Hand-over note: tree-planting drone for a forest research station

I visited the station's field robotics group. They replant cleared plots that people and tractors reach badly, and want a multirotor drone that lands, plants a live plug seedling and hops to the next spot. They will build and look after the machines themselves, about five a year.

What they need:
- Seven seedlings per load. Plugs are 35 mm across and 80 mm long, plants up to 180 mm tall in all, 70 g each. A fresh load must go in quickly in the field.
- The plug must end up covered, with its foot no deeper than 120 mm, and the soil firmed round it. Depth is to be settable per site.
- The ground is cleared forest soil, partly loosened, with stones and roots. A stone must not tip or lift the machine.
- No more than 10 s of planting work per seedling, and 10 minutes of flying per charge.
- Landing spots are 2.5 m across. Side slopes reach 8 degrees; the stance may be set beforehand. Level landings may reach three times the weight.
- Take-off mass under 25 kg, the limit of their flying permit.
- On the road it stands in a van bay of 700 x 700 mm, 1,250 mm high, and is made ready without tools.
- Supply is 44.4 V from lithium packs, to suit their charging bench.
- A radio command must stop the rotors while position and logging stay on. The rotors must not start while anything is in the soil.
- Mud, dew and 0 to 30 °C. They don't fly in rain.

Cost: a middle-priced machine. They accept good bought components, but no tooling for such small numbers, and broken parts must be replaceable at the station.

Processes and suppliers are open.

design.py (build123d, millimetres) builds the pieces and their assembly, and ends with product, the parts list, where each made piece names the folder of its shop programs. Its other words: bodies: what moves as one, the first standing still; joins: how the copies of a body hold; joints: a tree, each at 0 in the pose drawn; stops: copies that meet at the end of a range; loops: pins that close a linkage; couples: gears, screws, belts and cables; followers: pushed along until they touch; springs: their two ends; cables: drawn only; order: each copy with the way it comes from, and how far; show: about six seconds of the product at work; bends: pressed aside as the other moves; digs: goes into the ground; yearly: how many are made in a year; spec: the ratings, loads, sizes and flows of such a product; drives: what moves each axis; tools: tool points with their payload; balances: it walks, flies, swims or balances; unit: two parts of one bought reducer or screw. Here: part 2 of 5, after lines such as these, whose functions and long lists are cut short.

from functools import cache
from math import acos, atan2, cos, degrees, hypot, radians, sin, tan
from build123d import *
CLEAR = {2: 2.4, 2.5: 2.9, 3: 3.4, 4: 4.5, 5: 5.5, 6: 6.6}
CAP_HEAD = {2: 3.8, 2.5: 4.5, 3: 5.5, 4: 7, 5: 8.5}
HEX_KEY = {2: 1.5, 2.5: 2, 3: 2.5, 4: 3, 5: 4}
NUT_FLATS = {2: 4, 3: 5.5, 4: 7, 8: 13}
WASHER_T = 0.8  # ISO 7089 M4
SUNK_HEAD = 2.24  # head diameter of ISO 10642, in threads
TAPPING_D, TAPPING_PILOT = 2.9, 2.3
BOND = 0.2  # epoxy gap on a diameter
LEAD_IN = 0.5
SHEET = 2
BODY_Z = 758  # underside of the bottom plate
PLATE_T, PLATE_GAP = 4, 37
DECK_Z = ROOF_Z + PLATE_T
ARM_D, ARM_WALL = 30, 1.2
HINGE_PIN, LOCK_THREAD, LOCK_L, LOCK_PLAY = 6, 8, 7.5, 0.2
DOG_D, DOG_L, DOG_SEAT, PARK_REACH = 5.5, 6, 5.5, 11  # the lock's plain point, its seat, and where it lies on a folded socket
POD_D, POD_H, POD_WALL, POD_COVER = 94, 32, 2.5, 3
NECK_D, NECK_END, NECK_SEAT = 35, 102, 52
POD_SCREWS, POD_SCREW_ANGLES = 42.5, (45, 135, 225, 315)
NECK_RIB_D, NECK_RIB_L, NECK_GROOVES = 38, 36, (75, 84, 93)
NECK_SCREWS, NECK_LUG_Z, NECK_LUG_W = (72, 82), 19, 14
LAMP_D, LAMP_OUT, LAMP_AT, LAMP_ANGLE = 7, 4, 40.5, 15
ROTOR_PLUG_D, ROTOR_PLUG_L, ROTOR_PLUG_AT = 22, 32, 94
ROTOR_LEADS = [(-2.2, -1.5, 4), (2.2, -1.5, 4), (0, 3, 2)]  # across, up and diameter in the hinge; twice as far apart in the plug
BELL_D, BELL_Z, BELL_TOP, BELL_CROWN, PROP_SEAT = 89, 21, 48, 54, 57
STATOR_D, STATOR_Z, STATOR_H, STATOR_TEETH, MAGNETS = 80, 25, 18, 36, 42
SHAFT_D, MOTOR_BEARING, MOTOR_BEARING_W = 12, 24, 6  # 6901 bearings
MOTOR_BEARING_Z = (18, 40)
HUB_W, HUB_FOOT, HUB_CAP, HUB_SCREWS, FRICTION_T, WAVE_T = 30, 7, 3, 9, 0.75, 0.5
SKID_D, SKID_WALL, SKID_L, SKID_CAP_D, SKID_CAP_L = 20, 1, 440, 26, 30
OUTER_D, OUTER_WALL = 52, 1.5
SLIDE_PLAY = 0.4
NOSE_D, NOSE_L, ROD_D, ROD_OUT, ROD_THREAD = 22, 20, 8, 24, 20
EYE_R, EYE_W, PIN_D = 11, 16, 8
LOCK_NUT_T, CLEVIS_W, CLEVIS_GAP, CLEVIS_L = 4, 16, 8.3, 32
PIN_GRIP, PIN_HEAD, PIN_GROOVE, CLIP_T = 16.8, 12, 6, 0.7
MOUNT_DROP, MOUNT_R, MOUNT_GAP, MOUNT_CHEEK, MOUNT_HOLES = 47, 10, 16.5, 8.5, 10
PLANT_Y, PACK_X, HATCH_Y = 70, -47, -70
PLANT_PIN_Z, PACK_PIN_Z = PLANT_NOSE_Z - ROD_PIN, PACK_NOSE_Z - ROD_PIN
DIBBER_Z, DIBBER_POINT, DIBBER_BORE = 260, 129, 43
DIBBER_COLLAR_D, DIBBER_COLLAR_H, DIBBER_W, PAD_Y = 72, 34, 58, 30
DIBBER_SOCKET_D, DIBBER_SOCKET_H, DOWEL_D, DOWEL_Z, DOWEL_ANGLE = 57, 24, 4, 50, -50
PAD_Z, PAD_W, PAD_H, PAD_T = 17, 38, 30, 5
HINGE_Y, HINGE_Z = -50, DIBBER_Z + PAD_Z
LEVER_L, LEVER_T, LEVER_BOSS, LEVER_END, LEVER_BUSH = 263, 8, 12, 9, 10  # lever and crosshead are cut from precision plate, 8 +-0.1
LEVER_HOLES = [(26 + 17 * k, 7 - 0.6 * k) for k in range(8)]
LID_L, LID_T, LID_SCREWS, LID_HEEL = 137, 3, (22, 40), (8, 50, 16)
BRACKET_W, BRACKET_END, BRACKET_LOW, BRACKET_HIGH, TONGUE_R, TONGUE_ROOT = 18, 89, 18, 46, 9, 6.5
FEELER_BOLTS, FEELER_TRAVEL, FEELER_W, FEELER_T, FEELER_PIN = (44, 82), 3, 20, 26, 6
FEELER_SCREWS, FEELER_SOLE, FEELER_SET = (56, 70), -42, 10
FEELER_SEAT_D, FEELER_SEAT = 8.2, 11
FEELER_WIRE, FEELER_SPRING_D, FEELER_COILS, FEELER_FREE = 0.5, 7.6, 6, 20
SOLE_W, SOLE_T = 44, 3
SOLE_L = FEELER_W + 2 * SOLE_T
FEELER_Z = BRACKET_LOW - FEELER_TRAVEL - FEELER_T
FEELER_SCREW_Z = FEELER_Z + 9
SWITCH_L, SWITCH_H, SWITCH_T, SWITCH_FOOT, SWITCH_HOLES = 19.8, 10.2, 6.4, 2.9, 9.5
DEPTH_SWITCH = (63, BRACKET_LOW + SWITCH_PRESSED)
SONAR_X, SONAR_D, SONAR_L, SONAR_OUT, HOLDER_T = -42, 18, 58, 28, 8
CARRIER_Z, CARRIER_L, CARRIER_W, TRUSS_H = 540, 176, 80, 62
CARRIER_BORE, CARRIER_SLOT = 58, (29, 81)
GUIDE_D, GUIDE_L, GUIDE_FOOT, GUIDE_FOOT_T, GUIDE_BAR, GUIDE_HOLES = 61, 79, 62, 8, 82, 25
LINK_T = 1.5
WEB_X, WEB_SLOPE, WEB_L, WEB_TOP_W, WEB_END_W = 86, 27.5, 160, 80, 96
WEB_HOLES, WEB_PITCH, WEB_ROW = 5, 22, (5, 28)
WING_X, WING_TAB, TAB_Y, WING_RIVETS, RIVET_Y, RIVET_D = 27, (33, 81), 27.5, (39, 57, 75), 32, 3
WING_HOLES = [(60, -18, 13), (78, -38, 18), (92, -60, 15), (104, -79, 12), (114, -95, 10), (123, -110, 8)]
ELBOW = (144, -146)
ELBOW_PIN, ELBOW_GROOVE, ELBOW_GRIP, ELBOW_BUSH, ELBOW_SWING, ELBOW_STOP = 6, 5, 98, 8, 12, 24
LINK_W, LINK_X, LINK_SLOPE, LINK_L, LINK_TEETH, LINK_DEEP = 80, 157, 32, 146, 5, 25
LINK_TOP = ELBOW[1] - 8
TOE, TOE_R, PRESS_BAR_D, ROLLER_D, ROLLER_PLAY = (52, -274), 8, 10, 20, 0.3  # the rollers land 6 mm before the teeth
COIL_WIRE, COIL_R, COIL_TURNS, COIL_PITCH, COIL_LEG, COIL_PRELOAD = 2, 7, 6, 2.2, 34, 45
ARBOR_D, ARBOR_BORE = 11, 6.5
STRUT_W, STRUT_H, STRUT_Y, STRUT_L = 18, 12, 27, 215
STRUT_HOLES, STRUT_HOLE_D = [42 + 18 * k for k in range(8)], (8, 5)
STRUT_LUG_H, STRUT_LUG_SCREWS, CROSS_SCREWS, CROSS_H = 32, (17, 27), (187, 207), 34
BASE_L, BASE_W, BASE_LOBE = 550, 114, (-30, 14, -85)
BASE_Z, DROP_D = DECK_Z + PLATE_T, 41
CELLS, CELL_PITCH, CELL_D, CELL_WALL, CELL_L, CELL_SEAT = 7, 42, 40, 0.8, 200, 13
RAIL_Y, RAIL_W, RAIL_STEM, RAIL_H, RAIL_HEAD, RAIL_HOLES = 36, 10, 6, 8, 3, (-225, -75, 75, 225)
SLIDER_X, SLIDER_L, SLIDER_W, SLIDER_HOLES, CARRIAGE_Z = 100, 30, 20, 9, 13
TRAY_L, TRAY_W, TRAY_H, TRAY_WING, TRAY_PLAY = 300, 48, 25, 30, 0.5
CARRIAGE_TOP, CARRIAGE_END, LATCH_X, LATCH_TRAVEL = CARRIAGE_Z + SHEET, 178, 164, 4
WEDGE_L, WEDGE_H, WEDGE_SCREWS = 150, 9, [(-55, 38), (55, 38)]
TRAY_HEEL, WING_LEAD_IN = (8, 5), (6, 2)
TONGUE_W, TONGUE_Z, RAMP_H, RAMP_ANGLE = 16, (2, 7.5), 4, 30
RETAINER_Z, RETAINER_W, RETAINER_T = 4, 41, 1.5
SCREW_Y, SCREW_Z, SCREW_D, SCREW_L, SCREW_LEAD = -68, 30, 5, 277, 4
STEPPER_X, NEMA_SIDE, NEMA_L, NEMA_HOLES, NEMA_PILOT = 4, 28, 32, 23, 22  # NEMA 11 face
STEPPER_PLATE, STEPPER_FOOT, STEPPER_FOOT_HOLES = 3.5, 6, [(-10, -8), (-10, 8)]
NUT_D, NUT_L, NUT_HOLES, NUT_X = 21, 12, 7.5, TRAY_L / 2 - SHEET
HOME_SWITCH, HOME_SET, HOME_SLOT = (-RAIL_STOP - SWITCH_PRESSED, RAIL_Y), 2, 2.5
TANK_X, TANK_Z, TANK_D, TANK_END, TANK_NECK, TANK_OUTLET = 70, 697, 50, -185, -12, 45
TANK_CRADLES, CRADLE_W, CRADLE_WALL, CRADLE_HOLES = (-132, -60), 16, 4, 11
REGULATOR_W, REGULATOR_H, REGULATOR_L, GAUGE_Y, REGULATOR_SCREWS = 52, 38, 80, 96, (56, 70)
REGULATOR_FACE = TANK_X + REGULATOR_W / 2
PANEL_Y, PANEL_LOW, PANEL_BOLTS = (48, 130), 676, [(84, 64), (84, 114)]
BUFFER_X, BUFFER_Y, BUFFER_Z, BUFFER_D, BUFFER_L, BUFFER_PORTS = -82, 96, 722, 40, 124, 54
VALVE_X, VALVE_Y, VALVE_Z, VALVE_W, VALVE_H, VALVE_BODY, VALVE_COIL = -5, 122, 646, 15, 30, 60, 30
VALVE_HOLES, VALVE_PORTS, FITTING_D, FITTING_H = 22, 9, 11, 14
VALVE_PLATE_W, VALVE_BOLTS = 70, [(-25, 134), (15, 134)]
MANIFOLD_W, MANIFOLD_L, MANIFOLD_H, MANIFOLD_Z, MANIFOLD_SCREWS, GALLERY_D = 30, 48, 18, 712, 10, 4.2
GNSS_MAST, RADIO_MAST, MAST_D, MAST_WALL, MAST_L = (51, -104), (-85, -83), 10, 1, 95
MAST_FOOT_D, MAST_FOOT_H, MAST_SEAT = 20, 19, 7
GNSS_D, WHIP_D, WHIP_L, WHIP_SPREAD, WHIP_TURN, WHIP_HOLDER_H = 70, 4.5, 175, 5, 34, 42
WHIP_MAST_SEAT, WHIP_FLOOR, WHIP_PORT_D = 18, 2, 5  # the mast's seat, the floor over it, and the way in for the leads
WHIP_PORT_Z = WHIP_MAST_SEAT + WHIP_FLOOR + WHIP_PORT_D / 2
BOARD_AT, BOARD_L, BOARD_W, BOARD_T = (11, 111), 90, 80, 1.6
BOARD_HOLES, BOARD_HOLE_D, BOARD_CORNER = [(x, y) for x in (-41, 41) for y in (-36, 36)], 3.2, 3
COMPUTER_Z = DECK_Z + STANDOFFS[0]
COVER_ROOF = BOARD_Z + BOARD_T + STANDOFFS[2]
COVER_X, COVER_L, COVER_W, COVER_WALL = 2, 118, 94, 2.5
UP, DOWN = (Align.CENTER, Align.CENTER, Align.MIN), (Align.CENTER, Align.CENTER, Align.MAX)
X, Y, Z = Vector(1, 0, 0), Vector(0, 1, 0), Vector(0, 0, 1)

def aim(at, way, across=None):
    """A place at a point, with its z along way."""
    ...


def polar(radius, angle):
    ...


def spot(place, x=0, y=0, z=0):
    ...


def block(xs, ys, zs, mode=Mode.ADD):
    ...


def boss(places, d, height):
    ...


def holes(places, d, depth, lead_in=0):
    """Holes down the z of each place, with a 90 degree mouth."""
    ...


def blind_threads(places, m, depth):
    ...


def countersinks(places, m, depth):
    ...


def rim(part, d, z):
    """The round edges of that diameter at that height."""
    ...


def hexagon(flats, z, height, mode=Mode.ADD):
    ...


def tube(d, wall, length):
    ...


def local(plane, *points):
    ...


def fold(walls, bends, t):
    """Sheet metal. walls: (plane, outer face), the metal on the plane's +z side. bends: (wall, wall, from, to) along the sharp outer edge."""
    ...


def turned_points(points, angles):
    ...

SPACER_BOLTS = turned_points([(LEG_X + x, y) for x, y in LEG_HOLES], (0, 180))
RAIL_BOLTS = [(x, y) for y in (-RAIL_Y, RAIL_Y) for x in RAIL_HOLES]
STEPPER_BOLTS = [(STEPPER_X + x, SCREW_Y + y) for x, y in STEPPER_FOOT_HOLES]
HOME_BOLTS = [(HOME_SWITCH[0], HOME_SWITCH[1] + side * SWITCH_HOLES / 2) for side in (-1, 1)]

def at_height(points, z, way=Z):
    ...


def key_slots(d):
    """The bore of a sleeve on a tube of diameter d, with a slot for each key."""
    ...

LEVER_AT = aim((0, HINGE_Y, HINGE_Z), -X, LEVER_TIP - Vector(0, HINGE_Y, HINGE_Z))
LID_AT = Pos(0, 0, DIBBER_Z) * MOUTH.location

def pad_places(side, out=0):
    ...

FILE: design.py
def make_hatch_bracket():
    half = PIN_GRIP / 2 - 0.2
    with BuildPart() as bracket:
        with BuildSketch(Plane.YZ):
            with Locations((HINGE_Y, PAD_Z)):
                Circle(MOUNT_R)
                Rectangle(-HINGE_Y - PAD_Y, 2 * MOUNT_R, align=(Align.MIN, Align.CENTER))
        extrude(amount=half, both=True)
        block((-CLEVIS_GAP / 2, CLEVIS_GAP / 2), (2 * HINGE_Y, -PAD_Y), (0, DIBBER_COLLAR_H), Mode.SUBTRACT)
        with BuildSketch(Plane.XZ.offset(PAD_Y)):
            with Locations((0, PAD_Z)):
                RectangleRounded(PAD_W, PAD_H, 3)
        extrude(amount=PAD_T)
        holes(pad_places(-1, PAD_T), CLEAR[4], PAD_T)
        holes([aim((half, HINGE_Y, PAD_Z), X)], PIN_D, 2 * half, LEAD_IN)
    return bracket.part


def lever_outline():
    """The lever lies along x from its pivot; the heel under it carries the lid."""
    on_lid = lambda down, out: tuple(spot(LEVER_AT.inverse() * LID_AT, 0, -down, LID_T + out))[:2]
    first, last, deep = LID_HEEL
    with BuildSketch() as outline:
        with BuildLine():
            Polyline((LEVER_L, LEVER_END), (14, 27), (-LEVER_BOSS, -3), on_lid(first, 0), on_lid(last, 0), on_lid(last, 4), on_lid(LID_SCREWS[1] + 2, deep), (16, -13), (LEVER_L, -LEVER_END))
            ThreePointArc((LEVER_L, -LEVER_END), (LEVER_L + LEVER_END, 0), (LEVER_L, LEVER_END))
        make_face()
        fillet(outline.vertices().filter_by(lambda v: -LEVER_BOSS - 1 < v.X < LEVER_L / 2), 12)
        with Locations(*LEVER_HOLES):
            Circle(4, mode=Mode.SUBTRACT)
    return outline.sketch


def lid_screw_places(out):
    return [LID_AT * aim((0, -down, out), -Z) for down in LID_SCREWS]


def make_hatch_lever():
    with BuildPart() as lever:
        extrude(lever_outline(), LEVER_T / 2, both=True)
        holes([(0, 0, LEVER_T / 2)], LEVER_BUSH, LEVER_T, LEAD_IN)
        holes([(LEVER_L, 0, LEVER_T / 2)], PIN_D, LEVER_T, LEAD_IN)
        blind_threads([LEVER_AT.inverse() * place for place in lid_screw_places(LID_T)], 4, 9)
    return lever.part


def make_hatch_lid():
    half = OUTER_D / 2
    with BuildPart() as lid:
        with BuildSketch() as outline:
            with BuildLine():
                Line((-half + 8, -2), (half - 8, -2))
                for side in (-1, 1):
                    ThreePointArc((side * (half - 8), -2), (side * half, -LID_L / 2 + 8), (side * 8, 4 - LID_L))
                ThreePointArc((-8, 4 - LID_L), (0, -LID_L), (8, 4 - LID_L))
            make_face()
            fillet(outline.vertices().group_by(Axis.Y)[-1], 5)
        extrude(amount=LID_T)
        holes([(0, -down, LID_T) for down in LID_SCREWS], CLEAR[4], LID_T)
    return lid.part


DEPTH_SWITCH_AT = aim((-SWITCH_T / 2, *DEPTH_SWITCH), X, -Y)


def make_planting_bracket():
    pin, half = (PLANT_Y, PLANT_PIN_Z - DIBBER_Z), BRACKET_W / 2
    with BuildPart() as bracket:
        block((-PAD_W / 2, PAD_W / 2), (PAD_Y, PAD_Y + PAD_T), (PAD_Z - PAD_H / 2, PAD_Z + PAD_H / 2))
        with BuildSketch(Plane.YZ):
            Polygon((PAD_Y + PAD_T, BRACKET_LOW), (BRACKET_END, BRACKET_LOW), (BRACKET_END, BRACKET_HIGH), (PAD_Y + 2 * PAD_T, BRACKET_HIGH), (PAD_Y, PAD_Z + PAD_H / 2), (PAD_Y, BRACKET_LOW), align=None)
        extrude(amount=half, both=True)
        with BuildSketch(Plane.YZ):  # tongue for the rod clevis
            with Locations(pin):
                Circle(TONGUE_R)
                Rectangle(2 * TONGUE_R, pin[1] - BRACKET_HIGH, align=(Align.CENTER, Align.MAX))
            with Locations((PLANT_Y, BRACKET_HIGH)):
                Rectangle(2 * (TONGUE_R + TONGUE_ROOT), TONGUE_ROOT, align=(Align.CENTER, Align.MIN))
            with Locations(*[(PLANT_Y + side * (TONGUE_R + TONGUE_ROOT), BRACKET_HIGH + TONGUE_ROOT) for side in (-1, 1)]):
                Circle(TONGUE_ROOT, mode=Mode.SUBTRACT)
        extrude(amount=LEVER_T / 2, both=True)
        with BuildSketch(Plane.YZ.offset(half)):  # pocket for the switch
            with Locations((DEPTH_SWITCH[0], BRACKET_LOW)):
                RectangleRounded(SWITCH_L + 3, 2 * 23, 3.5)
        extrude(amount=-half - SWITCH_T / 2, mode=Mode.SUBTRACT)
        holes([aim((LEVER_T / 2, *pin), X)], PIN_D, LEVER_T, LEAD_IN)
        holes([DEPTH_SWITCH_AT * Pos(side * SWITCH_HOLES / 2, 0, 0) for side in (-1, 1)], 2, half)
        holes([aim((0, y, BRACKET_LOW), -Z) for y in FEELER_BOLTS], FEELER_SEAT_D, FEELER_SEAT)
        blind_threads([aim((0, y, BRACKET_LOW + FEELER_SEAT), -Z) for y in FEELER_BOLTS], 5, 11)
        holes(pad_places(1, PAD_T), CLEAR[4], PAD_T)
    return bracket.part


def make_depth_block():
    with BuildPart() as slider:
        with BuildSketch():
            with Locations((0, sum(FEELER_BOLTS) / 2)):
                RectangleRounded(FEELER_W, FEELER_BOLTS[1] - FEELER_BOLTS[0] + 12, 3)
        extrude(amount=FEELER_T)
        holes([(0, y, FEELER_T) for y in FEELER_BOLTS], FEELER_PIN + 0.2, FEELER_T)
        blind_threads([aim((-FEELER_W / 2, y, FEELER_SCREW_Z - FEELER_Z), -X) for y in FEELER_SCREWS], 4, 10)
    return slider.part


def make_feeler_spring():  # round each bolt; the two press the block down with 3 N
    return tube(FEELER_SPRING_D, FEELER_WIRE, FEELER_SEAT + FEELER_TRAVEL)


def depth_plate_sheet():  # its sole, centred under the bolts, ends the stroke 90 mm deep with 29 mm in hand; drawn in the middle of its setting
    x, middle = -FEELER_W / 2 - SOLE_T, sum(FEELER_SCREWS) / 2
    sole, leg = Plane((x, middle, FEELER_SOLE)), Plane((x, middle, FEELER_SOLE), Y, X)
    with BuildSketch(sole) as foot:
        Rectangle(SOLE_L, SOLE_W, align=(Align.MIN, Align.CENTER))
        fillet(foot.vertices().group_by(Axis.X)[-1], 8)
    with BuildSketch(leg) as upright:
        Rectangle(SOLE_W, FEELER_SCREW_Z + FEELER_SET / 2 + 7 - FEELER_SOLE, align=(Align.CENTER, Align.MIN))
        fillet(upright.vertices().group_by(Axis.Y)[-1], 3)
        with Locations(*[(y - middle, FEELER_SCREW_Z - FEELER_SOLE) for y in FEELER_SCREWS]):
            SlotCenterToCenter(FEELER_SET, CLEAR[4], rotation=90, mode=Mode.SUBTRACT)
    return [(sole, foot.sketch.face()), (leg, upright.sketch.face())], [(0, 1, *[(x, middle + side * SOLE_W / 2, FEELER_SOLE) for side in (-1, 1)])], SOLE_T


def make_depth_plate():
    with BuildPart() as plate:
        fold(*depth_plate_sheet())
    return plate.part


def make_sensor_holder():  # sits on the M22 nose of the planting cylinder and takes an M18 barrel
    with BuildPart() as holder:
        with BuildSketch():
            with Locations((SONAR_X / 2, 0)):
                SlotCenterToCenter(-SONAR_X, 30)
        extrude(amount=-HOLDER_T)
        holes([(0, 0, 0)], NOSE_D + 0.4, HOLDER_T, LEAD_IN)
        holes([(SONAR_X, 0, 0)], SONAR_D + 0.4, HOLDER_T, LEAD_IN)
    return holder.part


# ======== Compactor

GUIDE_SCREWS = [(x, y) for x in (-GUIDE_HOLES, GUIDE_HOLES) for y in (-GUIDE_HOLES, GUIDE_HOLES)]
RIVETS = [(side * x, y) for side in (1, -1) for x in WING_RIVETS for y in (-RIVET_Y, RIVET_Y)]
STRUT_LUG_Y = STRUT_Y - LINK_T - (STRUT_H - LINK_T) / 2
WEB = Plane((WEB_X, 0, 0), Y, (-cos(radians(WEB_SLOPE)), 0, -sin(radians(WEB_SLOPE))))
LINK_WEB = Plane((LINK_X, 0, LINK_TOP), Y, (-cos(radians(LINK_SLOPE)), 0, sin(radians(LINK_SLOPE))))


def round_elbow(radius, turn=0):
    """A point up the upper arm from the elbow, turned about it."""
    x, z = polar(radius, 90 + WEB_SLOPE + turn)
    return ELBOW[0] + x, ELBOW[1] + z


def make_compactor_sleeve():
    with BuildPart() as sleeve:
        with BuildSketch():
            Rectangle(GUIDE_FOOT, GUIDE_FOOT)
            Circle(GUIDE_BAR / 2, mode=Mode.INTERSECT)
        extrude(amount=GUIDE_FOOT_T)
        Cylinder(GUIDE_D / 2, GUIDE_L, align=UP)
        chamfer(rim(sleeve, GUIDE_D, GUIDE_L), LEAD_IN)
        holes([(0, 0, GUIDE_L)], OUTER_D + SLIDE_PLAY, GUIDE_L, 1)
        extrude(key_slots(OUTER_D), GUIDE_L, mode=Mode.SUBTRACT)
        holes(at_height(GUIDE_SCREWS, GUIDE_FOOT_T), 3, GUIDE_FOOT_T)
    return sleeve.part


def carrier_sheet():
    half, side_y = CARRIER_L / 2, CARRIER_W / 2
    with BuildSketch() as floor:
        Rectangle(CARRIER_L, CARRIER_W)
        Circle(CARRIER_BORE / 2, mode=Mode.SUBTRACT)
        with Locations((-CARRIER_SLOT[1] / 2, 0)):
            RectangleRounded(CARRIER_SLOT[1], CARRIER_SLOT[0], 5, mode=Mode.SUBTRACT)
        with Locations(*GUIDE_SCREWS):
            Circle(CLEAR[3] / 2, mode=Mode.SUBTRACT)
        with Locations((PACK_X, STRUT_LUG_Y), (PACK_X, -STRUT_LUG_Y)):
            Circle(CLEAR[4] / 2, mode=Mode.SUBTRACT)
    walls, bends = [(Plane.XY, floor.sketch.face())], []
    for side in (-1, 1):
        plane = Plane((0, side * side_y, 0), X * side, -Y * side)
        with BuildSketch(plane) as truss:
            Polygon((-half, 0), (half, 0), (half, 11), (0, TRUSS_H + 1), (-half, 11), align=None)
            Polygon((-half + 22, 12), (half - 22, 12), (0, TRUSS_H - 10), align=None, mode=Mode.SUBTRACT)
            fillet(truss.vertices().filter_by(lambda v: v.Y > 11.5), 2)
        bends.append((0, len(walls), (-half, side * side_y, 0), (half, side * side_y, 0)))
        walls.append((plane, truss.sketch.face()))
    return walls, bends, SHEET


def make_carrier():
    with BuildPart() as carrier:
        fold(*carrier_sheet())
        holes(at_height(RIVETS, SHEET), RIVET_D + 0.2, SHEET)
    return carrier.part


def upper_arm_sheet():
    with BuildSketch(WEB) as web:
        Polygon((-WEB_TOP_W / 2, 0), (WEB_TOP_W / 2, 0), (WEB_END_W / 2, WEB_L), (-WEB_END_W / 2, WEB_L), align=None)
        Rectangle(WEB_END_W, 8, mode=Mode.SUBTRACT)
        with Locations((0, 0), (0, WEB_L)):
            RectangleRounded(26, 30, 5, mode=Mode.SUBTRACT)
        with BuildSketch(mode=Mode.PRIVATE) as truss:  # two rows of triangles, as on the cages
            for k in range(WEB_HOLES):
                base, tip = WEB_ROW[::1 if k % 2 else -1]
                with Locations(*[Pos(0, WEB_L / 2 + (k - (WEB_HOLES - 1) / 2) * WEB_PITCH) * turn for turn in (Rot(Z=0), Rot(Z=180))]):
                    corners = [(base, -WEB_PITCH / 2 - 2), (base, WEB_PITCH / 2 + 2), (tip, 0)]
                    Polygon(*(corners if base > tip else corners[::-1]), align=None)
            fillet(truss.vertices(), 1.5)
        add(truss.sketch, mode=Mode.SUBTRACT)
    walls, bends = [(WEB, web.sketch.face())], []
    for side in (-1, 1):
        top, end = WEB.from_local_coords((side * WEB_TOP_W / 2, 0)), WEB.from_local_coords((side * WEB_END_W / 2, WEB_L))
        run = (end - top).normalized()
        plane = Plane(top, run, WEB.z_dir.cross(run) * side)
        on = lambda x, z: Vector(x, top.Y - (plane.z_dir.X * (x - top.X) + plane.z_dir.Z * (z - top.Z)) / plane.z_dir.Y, z)
        with BuildSketch(plane) as wing:
            corners = local(plane, top, on(WING_X, 0), on(WING_X, -8), on(ELBOW[0] - 11, ELBOW[1] + 2), on(ELBOW[0] - 3, ELBOW[1] - 11), on(ELBOW[0] + 7, ELBOW[1] - 8), end)
            Polygon(*(corners if side > 0 else corners[::-1]), align=None)
            for x, z, d in WING_HOLES:
                with Locations(*local(plane, on(x, z))):
                    Circle(d / 2, mode=Mode.SUBTRACT)
        tab_plane = Plane((0, 0, 0), X, -Z)
        a, b = on(WING_TAB[0], 0), on(WING_TAB[1], 0)
        reach = (b - a).normalized().cross(Z) * side * (abs(a.Y) - TAB_Y)
        with BuildSketch(tab_plane) as tab:
            corners = local(tab_plane, a, b, b + reach, a + reach)
            Polygon(*(corners if side > 0 else corners[::-1]), align=None)
            with Locations(*local(tab_plane, *[(x, side * RIVET_Y, 0) for x in WING_RIVETS])):
                Circle(RIVET_D / 2 + 0.1, mode=Mode.SUBTRACT)
        bends += [(len(walls), len(walls) + 1, a, b), (0, len(walls), top + run * 6, end - run * 1)]
        walls += [(plane, wing.sketch.face()), (tab_plane, tab.sketch.face())]
    return walls, bends, LINK_T


def make_upper_arm():
    with BuildPart() as arm:
        fold(*upper_arm_sheet())
        holes([aim((x, WEB_END_W, z), Y) for x, z in (ELBOW, round_elbow(ELBOW_STOP))], ELBOW_PIN + 0.1, 2 * WEB_END_W)
    return arm.part


def lower_link_sheet():
    half, tooth = LINK_W / 2, (LINK_W - 10) / LINK_TEETH
    with BuildSketch(LINK_WEB) as web:
        Rectangle(LINK_W, LINK_L - 7, align=(Align.CENTER, Align.MIN))
        with Locations((0, LINK_L - 7)), GridLocations(tooth, 0, LINK_TEETH, 1):
            Trapezoid(tooth - 2, 7, 55, align=(Align.CENTER, Align.MIN))
        with Locations((0, 80)):
            RectangleRounded(LINK_W - 22, 78, 6, mode=Mode.SUBTRACT)
    walls, bends = [(LINK_WEB, web.sketch.face())], []
    on_web = lambda down, deep: tuple(LINK_WEB.from_local_coords((0, down, deep)))[::2]
    with BuildSketch() as cheek:
        with BuildLine():
            Polyline(on_web(0, 0), round_elbow(11, -90), round_elbow(ELBOW_STOP + 8, -10), round_elbow(ELBOW_STOP + 9, 24), on_web(14, LINK_DEEP), on_web(LINK_L - 28, LINK_DEEP), (TOE[0], TOE[1] + TOE_R))
            ThreePointArc((TOE[0], TOE[1] + TOE_R), (TOE[0] - TOE_R, TOE[1]), (TOE[0], TOE[1] - TOE_R))
            Polyline((TOE[0], TOE[1] - TOE_R), on_web(LINK_L - 7, 6), on_web(LINK_L - 7, 0), on_web(0, 0))
        make_face()
        with Locations(*[on_web(26 + 18 * k, LINK_DEEP / 2 + 2) for k in range(6)]):
            Circle(3.5, mode=Mode.SUBTRACT)
        with Locations(ELBOW):
            Circle(ELBOW_BUSH / 2 + 0.1, mode=Mode.SUBTRACT)
        with Locations(TOE):
            Circle(CLEAR[4] / 2, mode=Mode.SUBTRACT)
        play = degrees(0.2 / ELBOW_STOP)
        SlotArc(Edge.make_three_point_arc(*[round_elbow(ELBOW_STOP, turn) for turn in (play, ELBOW_SWING / 2, ELBOW_SWING - play)]), ELBOW_PIN + 0.4, mode=Mode.SUBTRACT)
    for side in (-1, 1):
        bends.append((0, len(walls), LINK_WEB.from_local_coords((side * half, 0)), LINK_WEB.from_local_coords((side * half, LINK_L - 7))))
        walls.append((Plane((0, side * half, 0), X, -Y * side), (Plane.XZ.offset(-side * half) * cheek.sketch).face()))
    return walls, bends, LINK_T


def make_lower_link():
    with BuildPart() as link:
        fold(*lower_link_sheet())
    return link.part


def make_press_bar():
    half = LINK_W / 2 - LINK_T
    with BuildPart() as bar:
        Cylinder(PRESS_BAR_D / 2, 2 * half)
        chamfer(bar.edges().filter_by(GeomType.CIRCLE), LEAD_IN)
        blind_threads([aim((0, 0, half), Z), aim((0, 0, -half), -Z)], 4, 10)
    return bar.part


def make_press_roller():  # rolls inward on the soil, so that friction can't lock the link
    with BuildPart() as roller:
        Cylinder(ROLLER_D / 2, LINK_W - 2 * LINK_T - 0.8)
        chamfer(roller.edges().filter_by(GeomType.CIRCLE), LEAD_IN)
        Cylinder((PRESS_BAR_D + ROLLER_PLAY) / 2, LINK_W, mode=Mode.SUBTRACT)
    return roller.part


def make_elbow_pin():  # grooved at both ends for DIN 6799 clips
    with BuildPart() as pin:
        Cylinder(ELBOW_PIN / 2, ELBOW_GRIP + 6)
        chamfer(pin.edges().filter_by(GeomType.CIRCLE), LEAD_IN)
        with Locations(*[(0, 0, side * (ELBOW_GRIP + CLIP_T + 0.05) / 2) for side in (-1, 1)]):
            Cylinder(ELBOW_PIN / 2, CLIP_T + 0.05, mode=Mode.SUBTRACT)
            Cylinder(ELBOW_GROOVE / 2, CLIP_T + 0.05)
    return pin.part


def make_elbow_bush():
    with BuildPart() as bush:
        Cylinder(6, 5.4, align=UP)
        Cylinder(ELBOW_BUSH / 2, LINK_T, align=DOWN)
        holes([(0, 0, 5.4)], ELBOW_PIN + 0.1, 5.4 + LINK_T)
    return bush.part


def make_spring_arbor():
    with BuildPart() as arbor:
        Cylinder(ARBOR_D / 2, LINK_W - 2 * LINK_T - 0.6)
        chamfer(arbor.edges().filter_by(GeomType.CIRCLE), LEAD_IN)
        Cylinder(ARBOR_BORE / 2, LINK_W, mode=Mode.SUBTRACT)
    return arbor.part


def spring_legs():
    """Where each leg leaves the coil and where its tip bears on a web, about the elbow in the x-z plane."""
    legs = []
    for web, along in ((WEB, -1), (LINK_WEB, 1)):
        room = web.to_local_coords(Vector(ELBOW[0], 0, ELBOW[1])).Z - LINK_T - COIL_WIRE / 2
        lean = acos(room / hypot(COIL_LEG, COIL_R)) - atan2(COIL_LEG, COIL_R)
        out, run = -web.z_dir, web.y_dir * along
        root, leg = (out * cos(lean) + run * sin(lean)) * COIL_R, (run * cos(lean) - out * sin(lean)) * COIL_LEG
        legs.append((Vector(root.X, root.Z), Vector(root.X + leg.X, root.Z + leg.Z)))
    return legs


def make_elbow_spring():  # wound about z
    (root_a, tip_a), (root_b, tip_b) = spring_legs()
    turns = COIL_TURNS + root_a.get_angle(root_b) / 360
    half = turns * COIL_PITCH / 2
    with BuildPart() as spring:
        Cylinder(COIL_R + COIL_WIRE / 2 + 0.02, 2 * half + COIL_WIRE + 0.04)
        Cylinder(COIL_R - COIL_WIRE / 2 - 0.02, 4 * half, mode=Mode.SUBTRACT)
        boss([aim(root_a + Z * half, tip_a - root_a), aim(root_b - Z * half, tip_b - root_b)], COIL_WIRE, COIL_LEG)
    return spring.part


def make_strut():  # channel with its back on y = 0, from z = 0 down
    with BuildPart() as strut:
        block((-STRUT_W / 2, STRUT_W / 2), (0, STRUT_H), (-STRUT_L, 0))
        block((LINK_T - STRUT_W / 2, STRUT_W / 2 - LINK_T), (LINK_T, STRUT_H), (-STRUT_L, 0), Mode.SUBTRACT)
        holes([aim((0, 0, -z), -Y) for z in STRUT_HOLES], STRUT_HOLE_D[0], LINK_T)
        holes([aim((STRUT_W / 2, STRUT_H / 2 + 0.5, -z), X) for z in STRUT_HOLES], STRUT_HOLE_D[1], STRUT_W)
        holes([aim((0, 0, -z), -Y) for z in STRUT_LUG_SCREWS + CROSS_SCREWS], CLEAR[3], LINK_T)
    return strut.part


def make_strut_lug():
    deep = STRUT_H - LINK_T
    with BuildPart() as lug:
        Box(STRUT_W - 2 * LINK_T - 1, deep, STRUT_LUG_H, align=DOWN)
        blind_threads([(0, 0, 0)], 4, 10)
        holes([aim((0, -deep / 2, -z), -Y) for z in STRUT_LUG_SCREWS], 3, deep)
    return lug.part


def make_crosshead():  # flat in x and y, with the clevis pin at the origin
    half, drop = STRUT_Y - LINK_T, CARRIER_Z - PACK_PIN_Z
    with BuildPart() as head:
        with BuildSketch():
            with Locations((0, TONGUE_R - CROSS_H / 2)):
                RectangleRounded(2 * half, CROSS_H, 1)
        extrude(amount=LEVER_T / 2, both=True)
        holes([(0, 0, LEVER_T / 2)], PIN_D, LEVER_T, LEAD_IN)
        blind_threads([aim((side * half, drop - z, 0), side * X) for side in (-1, 1) for z in CROSS_SCREWS], 3, 8)
    return head.part


# ======== Magazine

CELL_X = [(k - (CELLS - 1) / 2) * CELL_PITCH for k in range(CELLS)]
SLIDER_SPOTS = [(x, y) for x in (-SLIDER_X, SLIDER_X) for y in (-RAIL_Y, RAIL_Y)]
SLIDER_SCREWS = [(x + side * SLIDER_HOLES, y) for x, y in SLIDER_SPOTS for side in (-1, 1)]
WEDGE_BOLTS = turned_points(WEDGE_SCREWS, (0, 180))
NEMA_SCREWS = [(y * NEMA_HOLES / 2, SCREW_Z + z * NEMA_HOLES / 2) for y in (-1, 1) for z in (-1, 1)]


def make_magazine_base():
    with BuildPart() as base:
        with BuildSketch() as outline:
            Rectangle(BASE_L, BASE_W)
            with Locations((sum(BASE_LOBE[:2]) / 2, 0)):
                Rectangle(BASE_LOBE[1] - BASE_LOBE[0], -BASE_LOBE[2], align=(Align.CENTER, Align.MAX))
            fillet(outline.vertices(), 5)
        extrude(amount=PLATE_T)
        holes([(0, 0, PLATE_T)], DROP_D, PLATE_T, 1.5)
        countersinks(at_height(SPACER_BOLTS, PLATE_T), 4, PLATE_T)
        countersinks(at_height(RAIL_BOLTS + STEPPER_BOLTS, 0, -Z), 3, PLATE_T)
        with BuildSketch():  # the home switch is set in these slots
            with Locations(*HOME_BOLTS):
                SlotCenterToCenter(HOME_SET, HOME_SLOT)
        extrude(amount=PLATE_T, mode=Mode.SUBTRACT)
    return base.part


def make_motor_flange():  # takes the 22 mm pilot and 23 mm hole square of a NEMA 11 face
    half = NEMA_SIDE / 2 + 1.5
    with BuildPart() as flange:
        block((0, STEPPER_PLATE), (-half, half), (0, SCREW_Z + half))
        block((-18, 0), (-half, half), (0, STEPPER_FOOT))
        holes([aim((0, 0, SCREW_Z), -X)], NEMA_PILOT + 0.1, STEPPER_PLATE, LEAD_IN)
        holes([aim((0, y, z), -X) for y, z in NEMA_SCREWS], CLEAR[2.5], STEPPER_PLATE)
        holes(at_height(STEPPER_FOOT_HOLES, STEPPER_FOOT), 3, STEPPER_FOOT)
    return flange.part


def carriage_sheet():
    half, tail, ear = RAIL_Y + SLIDER_W / 2, SLIDER_X + SLIDER_L / 2 + 5, (SCREW_Y - 13, SCREW_Y + 13)
    deck, upright = Plane.XY.offset(CARRIAGE_Z), Plane((NUT_X, SCREW_Y, CARRIAGE_Z), Y, X)
    with BuildSketch(deck) as frame:
        Polygon((-tail, -half), (NUT_X, -half), (NUT_X, ear[0]), (CARRIAGE_END, ear[0]), (CARRIAGE_END, half), (-tail, half), align=None)
        with Locations((TRAY_L / 2, 0)):
            Rectangle(TRAY_L, TRAY_W + 1.6, align=(Align.MAX, Align.CENTER), mode=Mode.SUBTRACT)
        fillet(frame.vertices().filter_by(lambda v: v.X < -tail + 1 or v.X > CARRIAGE_END - 1), 4)
        with Locations(*SLIDER_SCREWS, *WEDGE_BOLTS):
            Circle(CLEAR[3] / 2, mode=Mode.SUBTRACT)
        with Locations((LATCH_X, 0)):
            Circle(4.1, mode=Mode.SUBTRACT)
    with BuildSketch(upright) as lug:
        Rectangle(ear[1] - ear[0], SCREW_Z + 11 - CARRIAGE_Z, align=(Align.CENTER, Align.MIN))
        fillet(lug.vertices().group_by(Axis.Y)[-1], 5)
        with Locations((0, SCREW_Z - CARRIAGE_Z)):
            Circle(SCREW_D / 2 + 0.75, mode=Mode.SUBTRACT)
            with GridLocations(2 * NUT_HOLES, 0, 2, 1):
                Circle(CLEAR[2.5] / 2, mode=Mode.SUBTRACT)
    return [(deck, frame.sketch.face()), (upright, lug.sketch.face())], [(0, 1, (NUT_X, ear[0], CARRIAGE_Z), (NUT_X, ear[1], CARRIAGE_Z), -half - ear[1])], SHEET


def make_carriage():
    with BuildPart() as carriage:
        fold(*carriage_sheet())
    return carriage.part


def make_dovetail_wedge():
    nose = TRAY_WING + TRAY_PLAY - (WEDGE_H - 1.5) * (TRAY_WING - TRAY_W / 2) / (TRAY_H - CARRIAGE_TOP)
    with BuildPart() as wedge:
        with BuildSketch(Plane.YZ):
            Polygon((TRAY_WING + TRAY_PLAY, 0), (RAIL_Y + 8, 0), (RAIL_Y + 8, WEDGE_H), (nose, WEDGE_H), (nose, WEDGE_H - 1.5), align=None)
        extrude(amount=WEDGE_L / 2, both=True)
        holes(at_height(WEDGE_SCREWS, WEDGE_H), TAPPING_PILOT, WEDGE_H)
    return wedge.part


def make_tray():
    half, side, (low, top) = TRAY_L / 2, TRAY_W / 2, TONGUE_Z
    with BuildPart() as tray:
        with BuildSketch(Plane.YZ):
            Polygon((-side, 1), (side, 1), (side, CARRIAGE_TOP), (TRAY_WING, CARRIAGE_TOP), (side, TRAY_H), (-side, TRAY_H), (-TRAY_WING, CARRIAGE_TOP), (-side, CARRIAGE_TOP), align=None)
        extrude(amount=half, both=True)
        for way in (-1, 1):  # lead-ins lift the wings onto the carriage
            with BuildSketch(Plane.XZ.offset(-way * side)):
                Polygon((half - WING_LEAD_IN[0], CARRIAGE_TOP), (half, CARRIAGE_TOP), (half, CARRIAGE_TOP + WING_LEAD_IN[1]), align=None)
            extrude(amount=-way * TRAY_WING, mode=Mode.SUBTRACT)
        block((-half, TRAY_HEEL[0] - half), (-TRAY_WING, TRAY_WING), (CARRIAGE_TOP - TRAY_HEEL[1], CARRIAGE_TOP))  # the heel butts on the carriage if the tray is offered end for end
        with BuildSketch(Plane.XZ):  # tongue, whose ramp lifts the spring pin
            Polygon((half - 2, low), (CARRIAGE_END, low), (CARRIAGE_END, top - RAMP_H), (CARRIAGE_END - RAMP_H / tan(radians(RAMP_ANGLE)), top), (half - 2, top), align=None)
        extrude(amount=TONGUE_W / 2, both=True)
        holes([(LATCH_X, 0, top)], 4.5, top - low, LEAD_IN)
        holes([(x, 0, TRAY_H) for x in CELL_X], CELL_D + 0.3, TRAY_H - CELL_SEAT)
        holes([(x, 0, TRAY_H) for x in CELL_X], CELL_D - 2 * CELL_WALL, TRAY_H)
        block((-half, half - 2), (-RETAINER_W / 2 - TRAY_PLAY, RETAINER_W / 2 + TRAY_PLAY), (RETAINER_Z, RETAINER_Z + RETAINER_T + 0.6), Mode.SUBTRACT)
    return tray.part


def make_seedling_tube():
    return tube(CELL_D, CELL_WALL, CELL_L)


def make_retaining_plate():  # holds the plugs up until the tray is latched
    with BuildPart() as plate:
        with BuildSketch():
            with Locations((TRAY_L / 2 - 2, 0)):
                RectangleRounded(TRAY_L + 24, RETAINER_W, 6, align=(Align.MAX, Align.CENTER))
            with Locations((-TRAY_L / 2 - 14, 0)):
                SlotOverall(26, 12, rotation=90, mode=Mode.SUBTRACT)
        extrude(amount=RETAINER_T)
    return plate.part


# ======== Air supply

def cradle(d, drop):
    """A slit ring round a vessel along y, hung from the bottom plate; its clamp screw stands at -x."""
    outer = d / 2 + CRADLE_WALL
    with BuildPart() as ring:
        with BuildSketch(Plane.XZ):
            Circle(outer)
            Rectangle(2 * CRADLE_HOLES + 9, drop, align=(Align.CENTER, Align.MIN))
            Rectangle(outer + 9, 12, align=(Align.MAX, Align.CENTER))
            Circle(d / 2 + 0.05, mode=Mode.SUBTRACT)
            Rectangle(outer + 9, 1.6, align=(Align.MAX, Align.CENTER), mode=Mode.SUBTRACT)
        extrude(amount=CRADLE_W / 2, both=True)
        holes([(-outer - 4, 0, 6)], CLEAR[3], 12)
        holes([(side * CRADLE_HOLES, 0, drop) for side in (-1, 1)], TAPPING_PILOT, 11)
    return ring.part


def make_tank_cradle():
    return cradle(TANK_D, BODY_Z - TANK_Z)


def make_buffer_cradle():
    return cradle(BUFFER_D, BODY_Z - BUFFER_Z)


def hanger_sheet(face, across, span, drop, bolts, cuts):
    """An angle that hangs from the bottom plate."""
    top = Plane(face.origin, across, -Z)
    reach = max(face.to_local_coords(Vector(x, y, BODY_Z)).Z for x, y in bolts) + 9
    with BuildSketch(face) as upright:
        with Locations(*local(face, face.origin - Z * drop / 2)):
            Rectangle(span, drop)
        fillet(upright.vertices().filter_by(lambda v: abs(v.Y) > 1), 6)
        for point, d in cuts:
            with Locations(*local(face, point)):
                Circle(d / 2, mode=Mode.SUBTRACT)
    with BuildSketch(top) as flange:
        with Locations(*local(top, face.origin + face.z_dir * reach / 2)):
            Rectangle(span, reach)
        fillet(flange.vertices().filter_by(lambda v: abs(v.Y) > 1), 4)
        with Locations(*local(top, *[(x, y, BODY_Z) for x, y in bolts])):
            Circle(CLEAR[4] / 2, mode=Mode.SUBTRACT)
    ends = [face.origin + across * (side * span / 2) for side in (-1, 1)]
    home = Pos(-face.origin)
    return [(Plane(home * plane.location), home * sketch.sketch.face()) for plane, sketch in ((face, upright), (top, flange))], [(0, 1, *[end - face.origin for end in ends])], SHEET


PANEL_AT = Vector(REGULATOR_FACE + SHEET, sum(PANEL_Y) / 2, BODY_Z)
VALVE_PLATE_AT = Vector(VALVE_X, VALVE_Y - SHEET, BODY_Z)


def regulator_panel_sheet():
    cuts = [((PANEL_AT.X, GAUGE_Y, TANK_Z), 18), *[((PANEL_AT.X, y, TANK_Z + z), CLEAR[4]) for y, z in zip(REGULATOR_SCREWS, (14, -14))]]
    return hanger_sheet(Plane(PANEL_AT, Y, -X), Y, PANEL_Y[1] - PANEL_Y[0], BODY_Z - PANEL_LOW, PANEL_BOLTS, cuts)


def make_regulator_panel():
    with BuildPart() as panel:
        fold(*regulator_panel_sheet())
    return panel.part


def valve_bracket_sheet():
    cuts = [((VALVE_X + side * x, VALVE_PLATE_AT.Y, z), CLEAR[3]) for side in (-1, 1) for x, z in ((VALVE_HOLES, VALVE_Z), (MANIFOLD_SCREWS, MANIFOLD_Z))]
    window = ((VALVE_X, VALVE_PLATE_AT.Y, (VALVE_Z + MANIFOLD_Z) / 2), 34)
    return hanger_sheet(Plane(VALVE_PLATE_AT, X, Y), X, VALVE_PLATE_W, BODY_Z - VALVE_Z + VALVE_H / 2 + 4, VALVE_BOLTS, [*cuts, window])


def make_valve_bracket():
    with BuildPart() as bracket:
        fold(*valve_bracket_sheet())
    return bracket.part


VALVE_ROWS = [(k + 0.5) * VALVE_W for k in range(3)]
MANIFOLD_OUTLETS = [aim((0, y, -MANIFOLD_H / 2), -Z) for y in VALVE_ROWS]
MANIFOLD_INLET, MANIFOLD_END = aim((-MANIFOLD_W / 2, VALVE_ROWS[1], 0), -X), aim((0, MANIFOLD_L, 0), Y)

def make_manifold():  # one gallery with M5 ports
    with BuildPart() as manifold:
        block((-MANIFOLD_W / 2, MANIFOLD_W / 2), (0, MANIFOLD_L), (-MANIFOLD_H / 2, MANIFOLD_H / 2))
        holes([MANIFOLD_END], GALLERY_D, MANIFOLD_L - 4)
        holes([MANIFOLD_INLET], GALLERY_D, MANIFOLD_W / 2)
        holes(MANIFOLD_OUTLETS, GALLERY_D, MANIFOLD_H / 2)
        holes([*MANIFOLD_OUTLETS, MANIFOLD_INLET, MANIFOLD_END], 5, 5.5)
        blind_threads([aim((side * MANIFOLD_SCREWS, 0, 0), -Y) for side in (-1, 1)], 3, 8)
    return manifold.part


# ======== Masts, cover and driver board

def make_mast_foot():
    with BuildPart() as foot:
        Cylinder(MAST_FOOT_D / 2, 4, align=UP)
        Cylinder(MAST_D / 2 + 2, MAST_FOOT_H, align=UP)
        chamfer(rim(foot, MAST_D + 4, MAST_FOOT_H), LEAD_IN)
        holes([(0, 0, MAST_FOOT_H)], MAST_D + BOND, MAST_FOOT_H - MAST_SEAT)
        holes([(0, 0, MAST_FOOT_H)], 4, MAST_FOOT_H)
    return foot.part


def make_mast():
    return tube(MAST_D, MAST_WALL, MAST_L)


WHIP_SOCKETS = [Pos(side * 3.5, 0, WHIP_HOLDER_H - 16) * Rot(Y=side * WHIP_SPREAD) for side in (-1, 1)]


def make_whip_holder():
    with BuildPart() as holder:
        with BuildSketch():
            SlotOverall(21, 15)
        extrude(amount=WHIP_HOLDER_H)
        chamfer(holder.edges().group_by(Axis.Z)[0], 1.5)
        holes([aim((0, 0, 0), -Z)], MAST_D + 0.3, WHIP_MAST_SEAT, LEAD_IN)
        holes([place * Pos(0, 0, 20) for place in WHIP_SOCKETS], WHIP_D + 0.3, 20)
        holes([aim((0, 7.5, WHIP_PORT_Z), Y)], WHIP_PORT_D, 9)  # way in for the antenna lead
        block((-5, 5), (-1.5, 1.5), (WHIP_MAST_SEAT + WHIP_FLOOR - 0.5, WHIP_HOLDER_H - 15), Mode.SUBTRACT)
    return holder.part


def make_computer_cover():
    high, x0, y0 = COVER_ROOF - DECK_Z, COVER_X - BOARD_AT[0], COVER_W / 2
    with BuildPart() as cover:
        with Locations((x0, 0, 0.3)):
            Box(COVER_L, COVER_W, high + COVER_WALL - 0.3, align=UP)
        fillet(cover.edges().group_by(Axis.Z)[-1] + cover.edges().filter_by(Axis.Z), 6)
        offset(amount=-COVER_WALL, openings=cover.faces().sort_by(Axis.Z)[0])
        holes(at_height(BOARD_HOLES, high + COVER_WALL), CLEAR[3], COVER_WALL)
        with BuildSketch(Plane.YZ.offset(x0 + COVER_L / 2)):  # the computer's sockets, and vents above them
            with Locations((0, COMPUTER_Z - DECK_Z + 9)), GridLocations(19, 0, 3, 1):
                RectangleRounded(16, 15, 1)
            with Locations((0, high - 26)), GridLocations(0, 7, 1, 2):
                SlotOverall(60, 3)
        extrude(amount=-COVER_WALL, mode=Mode.SUBTRACT)
        with BuildSketch(Plane.YZ.offset(x0 - COVER_L / 2)):  # vents and a notch for a lead
            with Locations((0, high - 26)), GridLocations(0, 7, 1, 2):
                SlotOverall(60, 3)
            with Locations((-y0 + 20, 0)):
                SlotOverall(30, 10, rotation=90)
        extrude(amount=COVER_WALL, mode=Mode.SUBTRACT)
    return cover.part


def make_driver_board():
    with BuildPart() as board:
        with BuildSketch():
            RectangleRounded(BOARD_L, BOARD_W, BOARD_CORNER)
            with Locations(*BOARD_HOLES):
                Circle(BOARD_HOLE_D / 2, mode=Mode.SUBTRACT)
        extrude(amount=BOARD_T)
    return board.part


# ======== Standard parts

@cache
def cap_screw(m, length):  # ISO 4762
    with BuildPart() as screw:
        Cylinder(m / 2, length, align=DOWN)
        Cylinder(CAP_HEAD[m] / 2, m, align=UP)
        chamfer(rim(screw, m, -length) + rim(screw, CAP_HEAD[m], m), 0.1 * m)
        hexagon(HEX_KEY[m], m, -0.55 * m, Mode.SUBTRACT)
    return screw.part


@cache
def button_screw(m, length):  # ISO 7380
    with BuildPart() as screw:
        with BuildSketch(Plane.XZ):
            with BuildLine():
                Polyline((0.39 * m, 0.55 * m), (0, 0.55 * m), (0, -length), (0.38 * m, -length), (m / 2, 0.12 * m - length), (m / 2, 0), (0.95 * m, 0), (0.95 * m, 0.08 * m))
                RadiusArc((0.39 * m, 0.55 * m), (0.95 * m, 0.08 * m), m)
            make_face()
        revolve(axis=Axis.Z)
        hexagon(0.62 * m, 0.55 * m, -0.35 * m, Mode.SUBTRACT)
    return screw.part


@cache
def sunk_screw(m, length):  # ISO 10642
    head = SUNK_HEAD * m / 2
    with BuildPart() as screw:
        Cylinder(m / 2, length, align=DOWN)
        Cone(m / 2, head, head - m / 2, align=DOWN)
        chamfer(rim(screw, m, -length), 0.1 * m)
        hexagon(0.62 * m, 0, -0.44 * m, Mode.SUBTRACT)
    return screw.part


@cache
def tapping_screw(length):
    with BuildPart() as screw:
        Cylinder(TAPPING_D / 2, length, align=DOWN)
        Cylinder(2.8, 2.2, align=UP)
        chamfer(rim(screw, TAPPING_D, -length) + rim(screw, 5.6, 2.2), 0.7)
        with Locations((0, 0, 2.2)):
            Box(3, 0.7, 2.4, mode=Mode.SUBTRACT)
            Box(0.7, 3, 2.4, mode=Mode.SUBTRACT)
    return screw.part


@cache
def shoulder_screw(d, length, m, thread):  # ISO 7379; the shoulder's end lies on z = 0
    head = 1.65 * d
    with BuildPart() as screw:
        Cylinder(m / 2, thread, align=DOWN)
        Cylinder(d / 2 - 0.015, length, align=UP)
        boss([(0, 0, length)], head, 0.7 * d)
        chamfer(rim(screw, m, -thread) + rim(screw, head, length + 0.7 * d), 0.1 * m)
        hexagon(d / 2, length + 0.7 * d, -0.4 * d, Mode.SUBTRACT)
    return screw.part


@cache
def plain_nut(m, flats, height):
    with BuildPart() as nut:
        hexagon(flats, 0, height)
        holes([(0, 0, height)], m, height)
    return nut.part


@cache
def lock_nut(m):  # ISO 10511
    with BuildPart() as nut:
        hexagon(NUT_FLATS[m], 0, 0.8 * m)
        Cylinder(0.47 * NUT_FLATS[m], m + 1, align=UP)
        holes([(0, 0, m + 1)], m, m + 1)
    return nut.part


@cache
def e_clip(groove):  # DIN 6799
    with BuildPart() as clip:
        with BuildSketch():
            Circle(groove / 2 + 3)
            Circle(groove / 2, mode=Mode.SUBTRACT)
            Rectangle(groove + 6, 0.83 * groove, align=(Align.MIN, Align.CENTER), mode=Mode.SUBTRACT)
        extrude(amount=CLIP_T)
    return clip.part


def make_rivet():
    grip, r, head, high = SHEET + LINK_T, RIVET_D / 2, 0.875 * RIVET_D, 0.6 * RIVET_D
    with BuildPart() as rivet:
        with BuildSketch(Plane.XZ):
            with BuildLine():
                Polyline((head, 0), (r, 0), (r, -grip), (head, -grip))
                RadiusArc((head, -grip), (0, -grip - high), 0.95 * RIVET_D)
                Line((0, -grip - high), (0, high))
                RadiusArc((0, high), (head, 0), 0.95 * RIVET_D)
            make_face()
        revolve(axis=Axis.Z)
    return rivet.part


def make_washer():  # ISO 7089 M4
    return tube(9, 2.35, WASHER_T)


def grommet(width, length, corner):  # lines a hole of that size in a body plate
    def outline(grow):
        with BuildSketch() as shape:
            RectangleRounded(width + 2 * grow, length + 2 * grow, corner + grow) if corner else Circle(width / 2 + grow)
        return shape.sketch
    with BuildPart() as ring:
        extrude(outline(0), PLATE_T)
        for z in (-1.5, PLATE_T):
            extrude(Pos(0, 0, z) * outline(1 if corner else 2.5), 1.5)
        extrude(outline(-1.3), 2 * PLATE_T, both=True, mode=Mode.SUBTRACT)
    return ring.part


@cache
def standoff(length, stud):
    with BuildPart() as post:
        hexagon(NUT_FLATS[3], 0, length)
        holes([aim((0, 0, 0), -Z)], 3, 5)
        if stud:
            boss([(0, 0, length)], 3, stud)
        else:
            holes([(0, 0, length)], 3, 7)
    return post.part


def make_lock_screw():  # its point ends on z = 0
    neck = DOG_L + LOCK_L
    with BuildPart() as screw:
        Cylinder(DOG_D / 2, DOG_L, align=UP)
        boss([(0, 0, DOG_L)], LOCK_THREAD, LOCK_L)
        boss([(0, 0, neck)], 12, 9)
        boss([(0, 0, neck + 9)], 24, 5)
        chamfer(rim(screw, DOG_D, 0) + rim(screw, 24, neck + 9) + rim(screw, 24, neck + 14), LEAD_IN)
    return screw.part


def make_wave_washer():  # DIN 137 M6, 1.6 high when free
    return tube(12, 2.8, WAVE_T)


def make_dowel():
    with BuildPart() as pin:
        Cylinder(DOWEL_D / 2, 6, align=UP)
        chamfer(pin.edges().filter_by(GeomType.CIRCLE), 0.4)
    return pin.part


def make_lever_bush():  # 0.06 over its reamed seat, and captive between the bracket's ears
    return tube(LEVER_BUSH + 0.06, (LEVER_BUSH - PIN_D) / 2 + 0.01, LEVER_T)


def make_skid_cap():
    with BuildPart() as cap:
        with Locations((0, 0, 3)):
            Cylinder(SKID_CAP_D / 2, SKID_CAP_L, align=DOWN)
        fillet(rim(cap, SKID_CAP_D, 3), 2.5)
        holes([aim((0, 0, 3 - SKID_CAP_L), -Z)], SKID_D - 0.6, SKID_CAP_L - 3, 1)  # stretched over the tube
    return cap.part


# ======== Propulsion set and folding propeller

LAMPS = [polar(LAMP_AT, side * LAMP_ANGLE) for side in (-1, 1)]
COVER_SCREWS = [polar(POD_SCREWS, a) for a in POD_SCREW_ANGLES]


def pod_outline():
    with BuildSketch() as outline:
        Circle(POD_D / 2)
        Polygon((-NECK_SEAT - 8, -13), (-22, -40), (-22, 40), (-NECK_SEAT - 8, 13), align=None)
    return outline.sketch


def make_pod():  # houses the speed controller and clamps a 30 mm arm
    low = POD_COVER - POD_H / 2
    with BuildPart() as pod:
        extrude(Pos(0, 0, low) * pod_outline(), POD_H - POD_COVER)
        chamfer(pod.edges().group_by(Axis.Z)[-1], 1)
        boss([aim((-NECK_END, 0, 0), X)], NECK_D, NECK_END - NECK_SEAT + 2)
        with BuildPart():  # four ribs
            boss([aim((-NECK_END, 0, 0), X)], NECK_RIB_D, NECK_RIB_L)
            holes([aim((1 - x, 0, 0), X) for x in NECK_GROOVES], POD_D, 2)
        block((-NECK_SCREWS[1] - 4.5, 4.5 - NECK_SCREWS[0]), (-NECK_LUG_W / 2, NECK_LUG_W / 2), (ARM_D / 2, NECK_LUG_Z + 3.5))  # the clamp's lug
        holes([aim((-x, NECK_D / 2, NECK_LUG_Z), Y) for x in NECK_SCREWS], 6, (NECK_D - NECK_LUG_W) / 2)
        holes([aim((0, 0, low), -Z)], POD_D - 2 * POD_WALL, POD_H - POD_COVER - 3)
        boss(at_height(COVER_SCREWS, low), 5.6, POD_H - POD_COVER - 2)
        holes(at_height(COVER_SCREWS, low, -Z), 2.5, 7)
        holes([aim((-NECK_END, 0, 0), -X)], ARM_D + 0.04, NECK_END - NECK_SEAT, LEAD_IN)
        holes([aim((-NECK_END, 0, 0), -X)], 20, NECK_END - 30)
        block((-NECK_END, -NECK_SEAT - 10), (-0.8, 0.8), (0, POD_H), Mode.SUBTRACT)
        holes([aim((-x, NECK_LUG_W / 2, NECK_LUG_Z), Y) for x in NECK_SCREWS], CLEAR[3], NECK_LUG_W / 2)
        holes([aim((-x, 0, NECK_LUG_Z), Y) for x in NECK_SCREWS], 3, NECK_LUG_W / 2)
        holes([(0, 0, POD_H / 2)], 20, 3)
        holes([(-22, 0, POD_H / 2)], 12, 3)
    return pod.part


def make_pod_cover():  # the controller's heat sink
    with BuildPart() as cover:
        with Locations((0, 0, -POD_H / 2)):
            Cylinder(POD_D / 2, POD_COVER, align=UP)
            with GridLocations(0, 8, 1, 7):
                Box(50, 4, 1.5, align=UP, mode=Mode.SUBTRACT)
        holes(at_height(LAMPS, -POD_H / 2, -Z), LAMP_D + 0.1, POD_COVER)
        holes(at_height(COVER_SCREWS, -POD_H / 2, -Z), CLEAR[2.5], POD_COVER)
    return cover.part


def make_lamp():  # its dome points to -z
    with BuildPart() as lamp:
        boss([(0, 0, -LAMP_OUT)], LAMP_D, POD_COVER + LAMP_OUT)
        fillet(rim(lamp, LAMP_D, -LAMP_OUT), 3)
    return lamp.part


def make_rotor_plug():  # lies in the arm's end, so that a pod comes off without a soldering iron; plug and socket as one piece
    with BuildPart() as plug:
        with BuildSketch():
            Circle(ROTOR_PLUG_D / 2)
            Rectangle(ROTOR_PLUG_D, ROTOR_PLUG_D - 5, mode=Mode.INTERSECT)
        extrude(amount=ROTOR_PLUG_L)
        for across, up, d in ROTOR_LEADS:
            holes([(2 * across, 2 * up, ROTOR_PLUG_L)], d + 0.2, ROTOR_PLUG_L)
    return plug.part


ESC_Z = -9


def make_speed_controller():
    with BuildPart() as board:
        boss([(0, 0, ESC_Z)], POD_D - 16, BOARD_T)
        with Locations((0, 0, ESC_Z)), GridLocations(14, 16, 4, 3):  # transistors, bedded on the cover
            Box(10, 12, ESC_Z + POD_H / 2 - POD_COVER, align=DOWN)
        boss([aim((-8, y, ESC_Z + 7.5), X) for y in (-22, 22)], 12.5, 26)
        block((14, 26), (-6, 6), (ESC_Z, ESC_Z + 3))
    return board.part


@cache
def stator_teeth():
    with BuildSketch(Plane.XY.offset(STATOR_Z)) as teeth:
        Circle(26)
        with PolarLocations(STATOR_D / 2 - 8, STATOR_TEETH):
            Rectangle(15, 2.6)
        with PolarLocations(STATOR_D / 2 - 0.85, STATOR_TEETH):
            Rectangle(1.5, 5.4)
        Circle(15, mode=Mode.SUBTRACT)
    return teeth.sketch


def make_motor_stator():
    low, top = POD_H / 2, MOTOR_BEARING_Z[1] + MOTOR_BEARING_W
    with BuildPart() as stator:
        boss([(0, 0, low)], BELL_D - 3, BELL_Z - low - 0.5)
        holes([(0, 0, BELL_Z)], BELL_D - 9, 3)
        with Locations((0, 0, low + 1)), PolarLocations(BELL_D / 2 - 3, 10, 18):  # cooling slots
            Box(8, 15, 4, align=UP, mode=Mode.SUBTRACT)
        boss([(0, 0, low)], 30.2, top - low)
        extrude(stator_teeth(), STATOR_H)
        holes([(0, 0, top)], MOTOR_BEARING - 4, top - low)
        holes([(0, 0, top), aim((0, 0, MOTOR_BEARING_Z[0]), -Z)], MOTOR_BEARING, MOTOR_BEARING_W)
        holes([(0, 0, MOTOR_BEARING_Z[0])], MOTOR_BEARING, MOTOR_BEARING_Z[0] - low)
        boss([(-22 + x, y, ESC_Z + BOARD_T) for x, y in (polar(2.6, a) for a in (0, 120, 240))], 3, low - ESC_Z)  # phase leads
    return stator.part
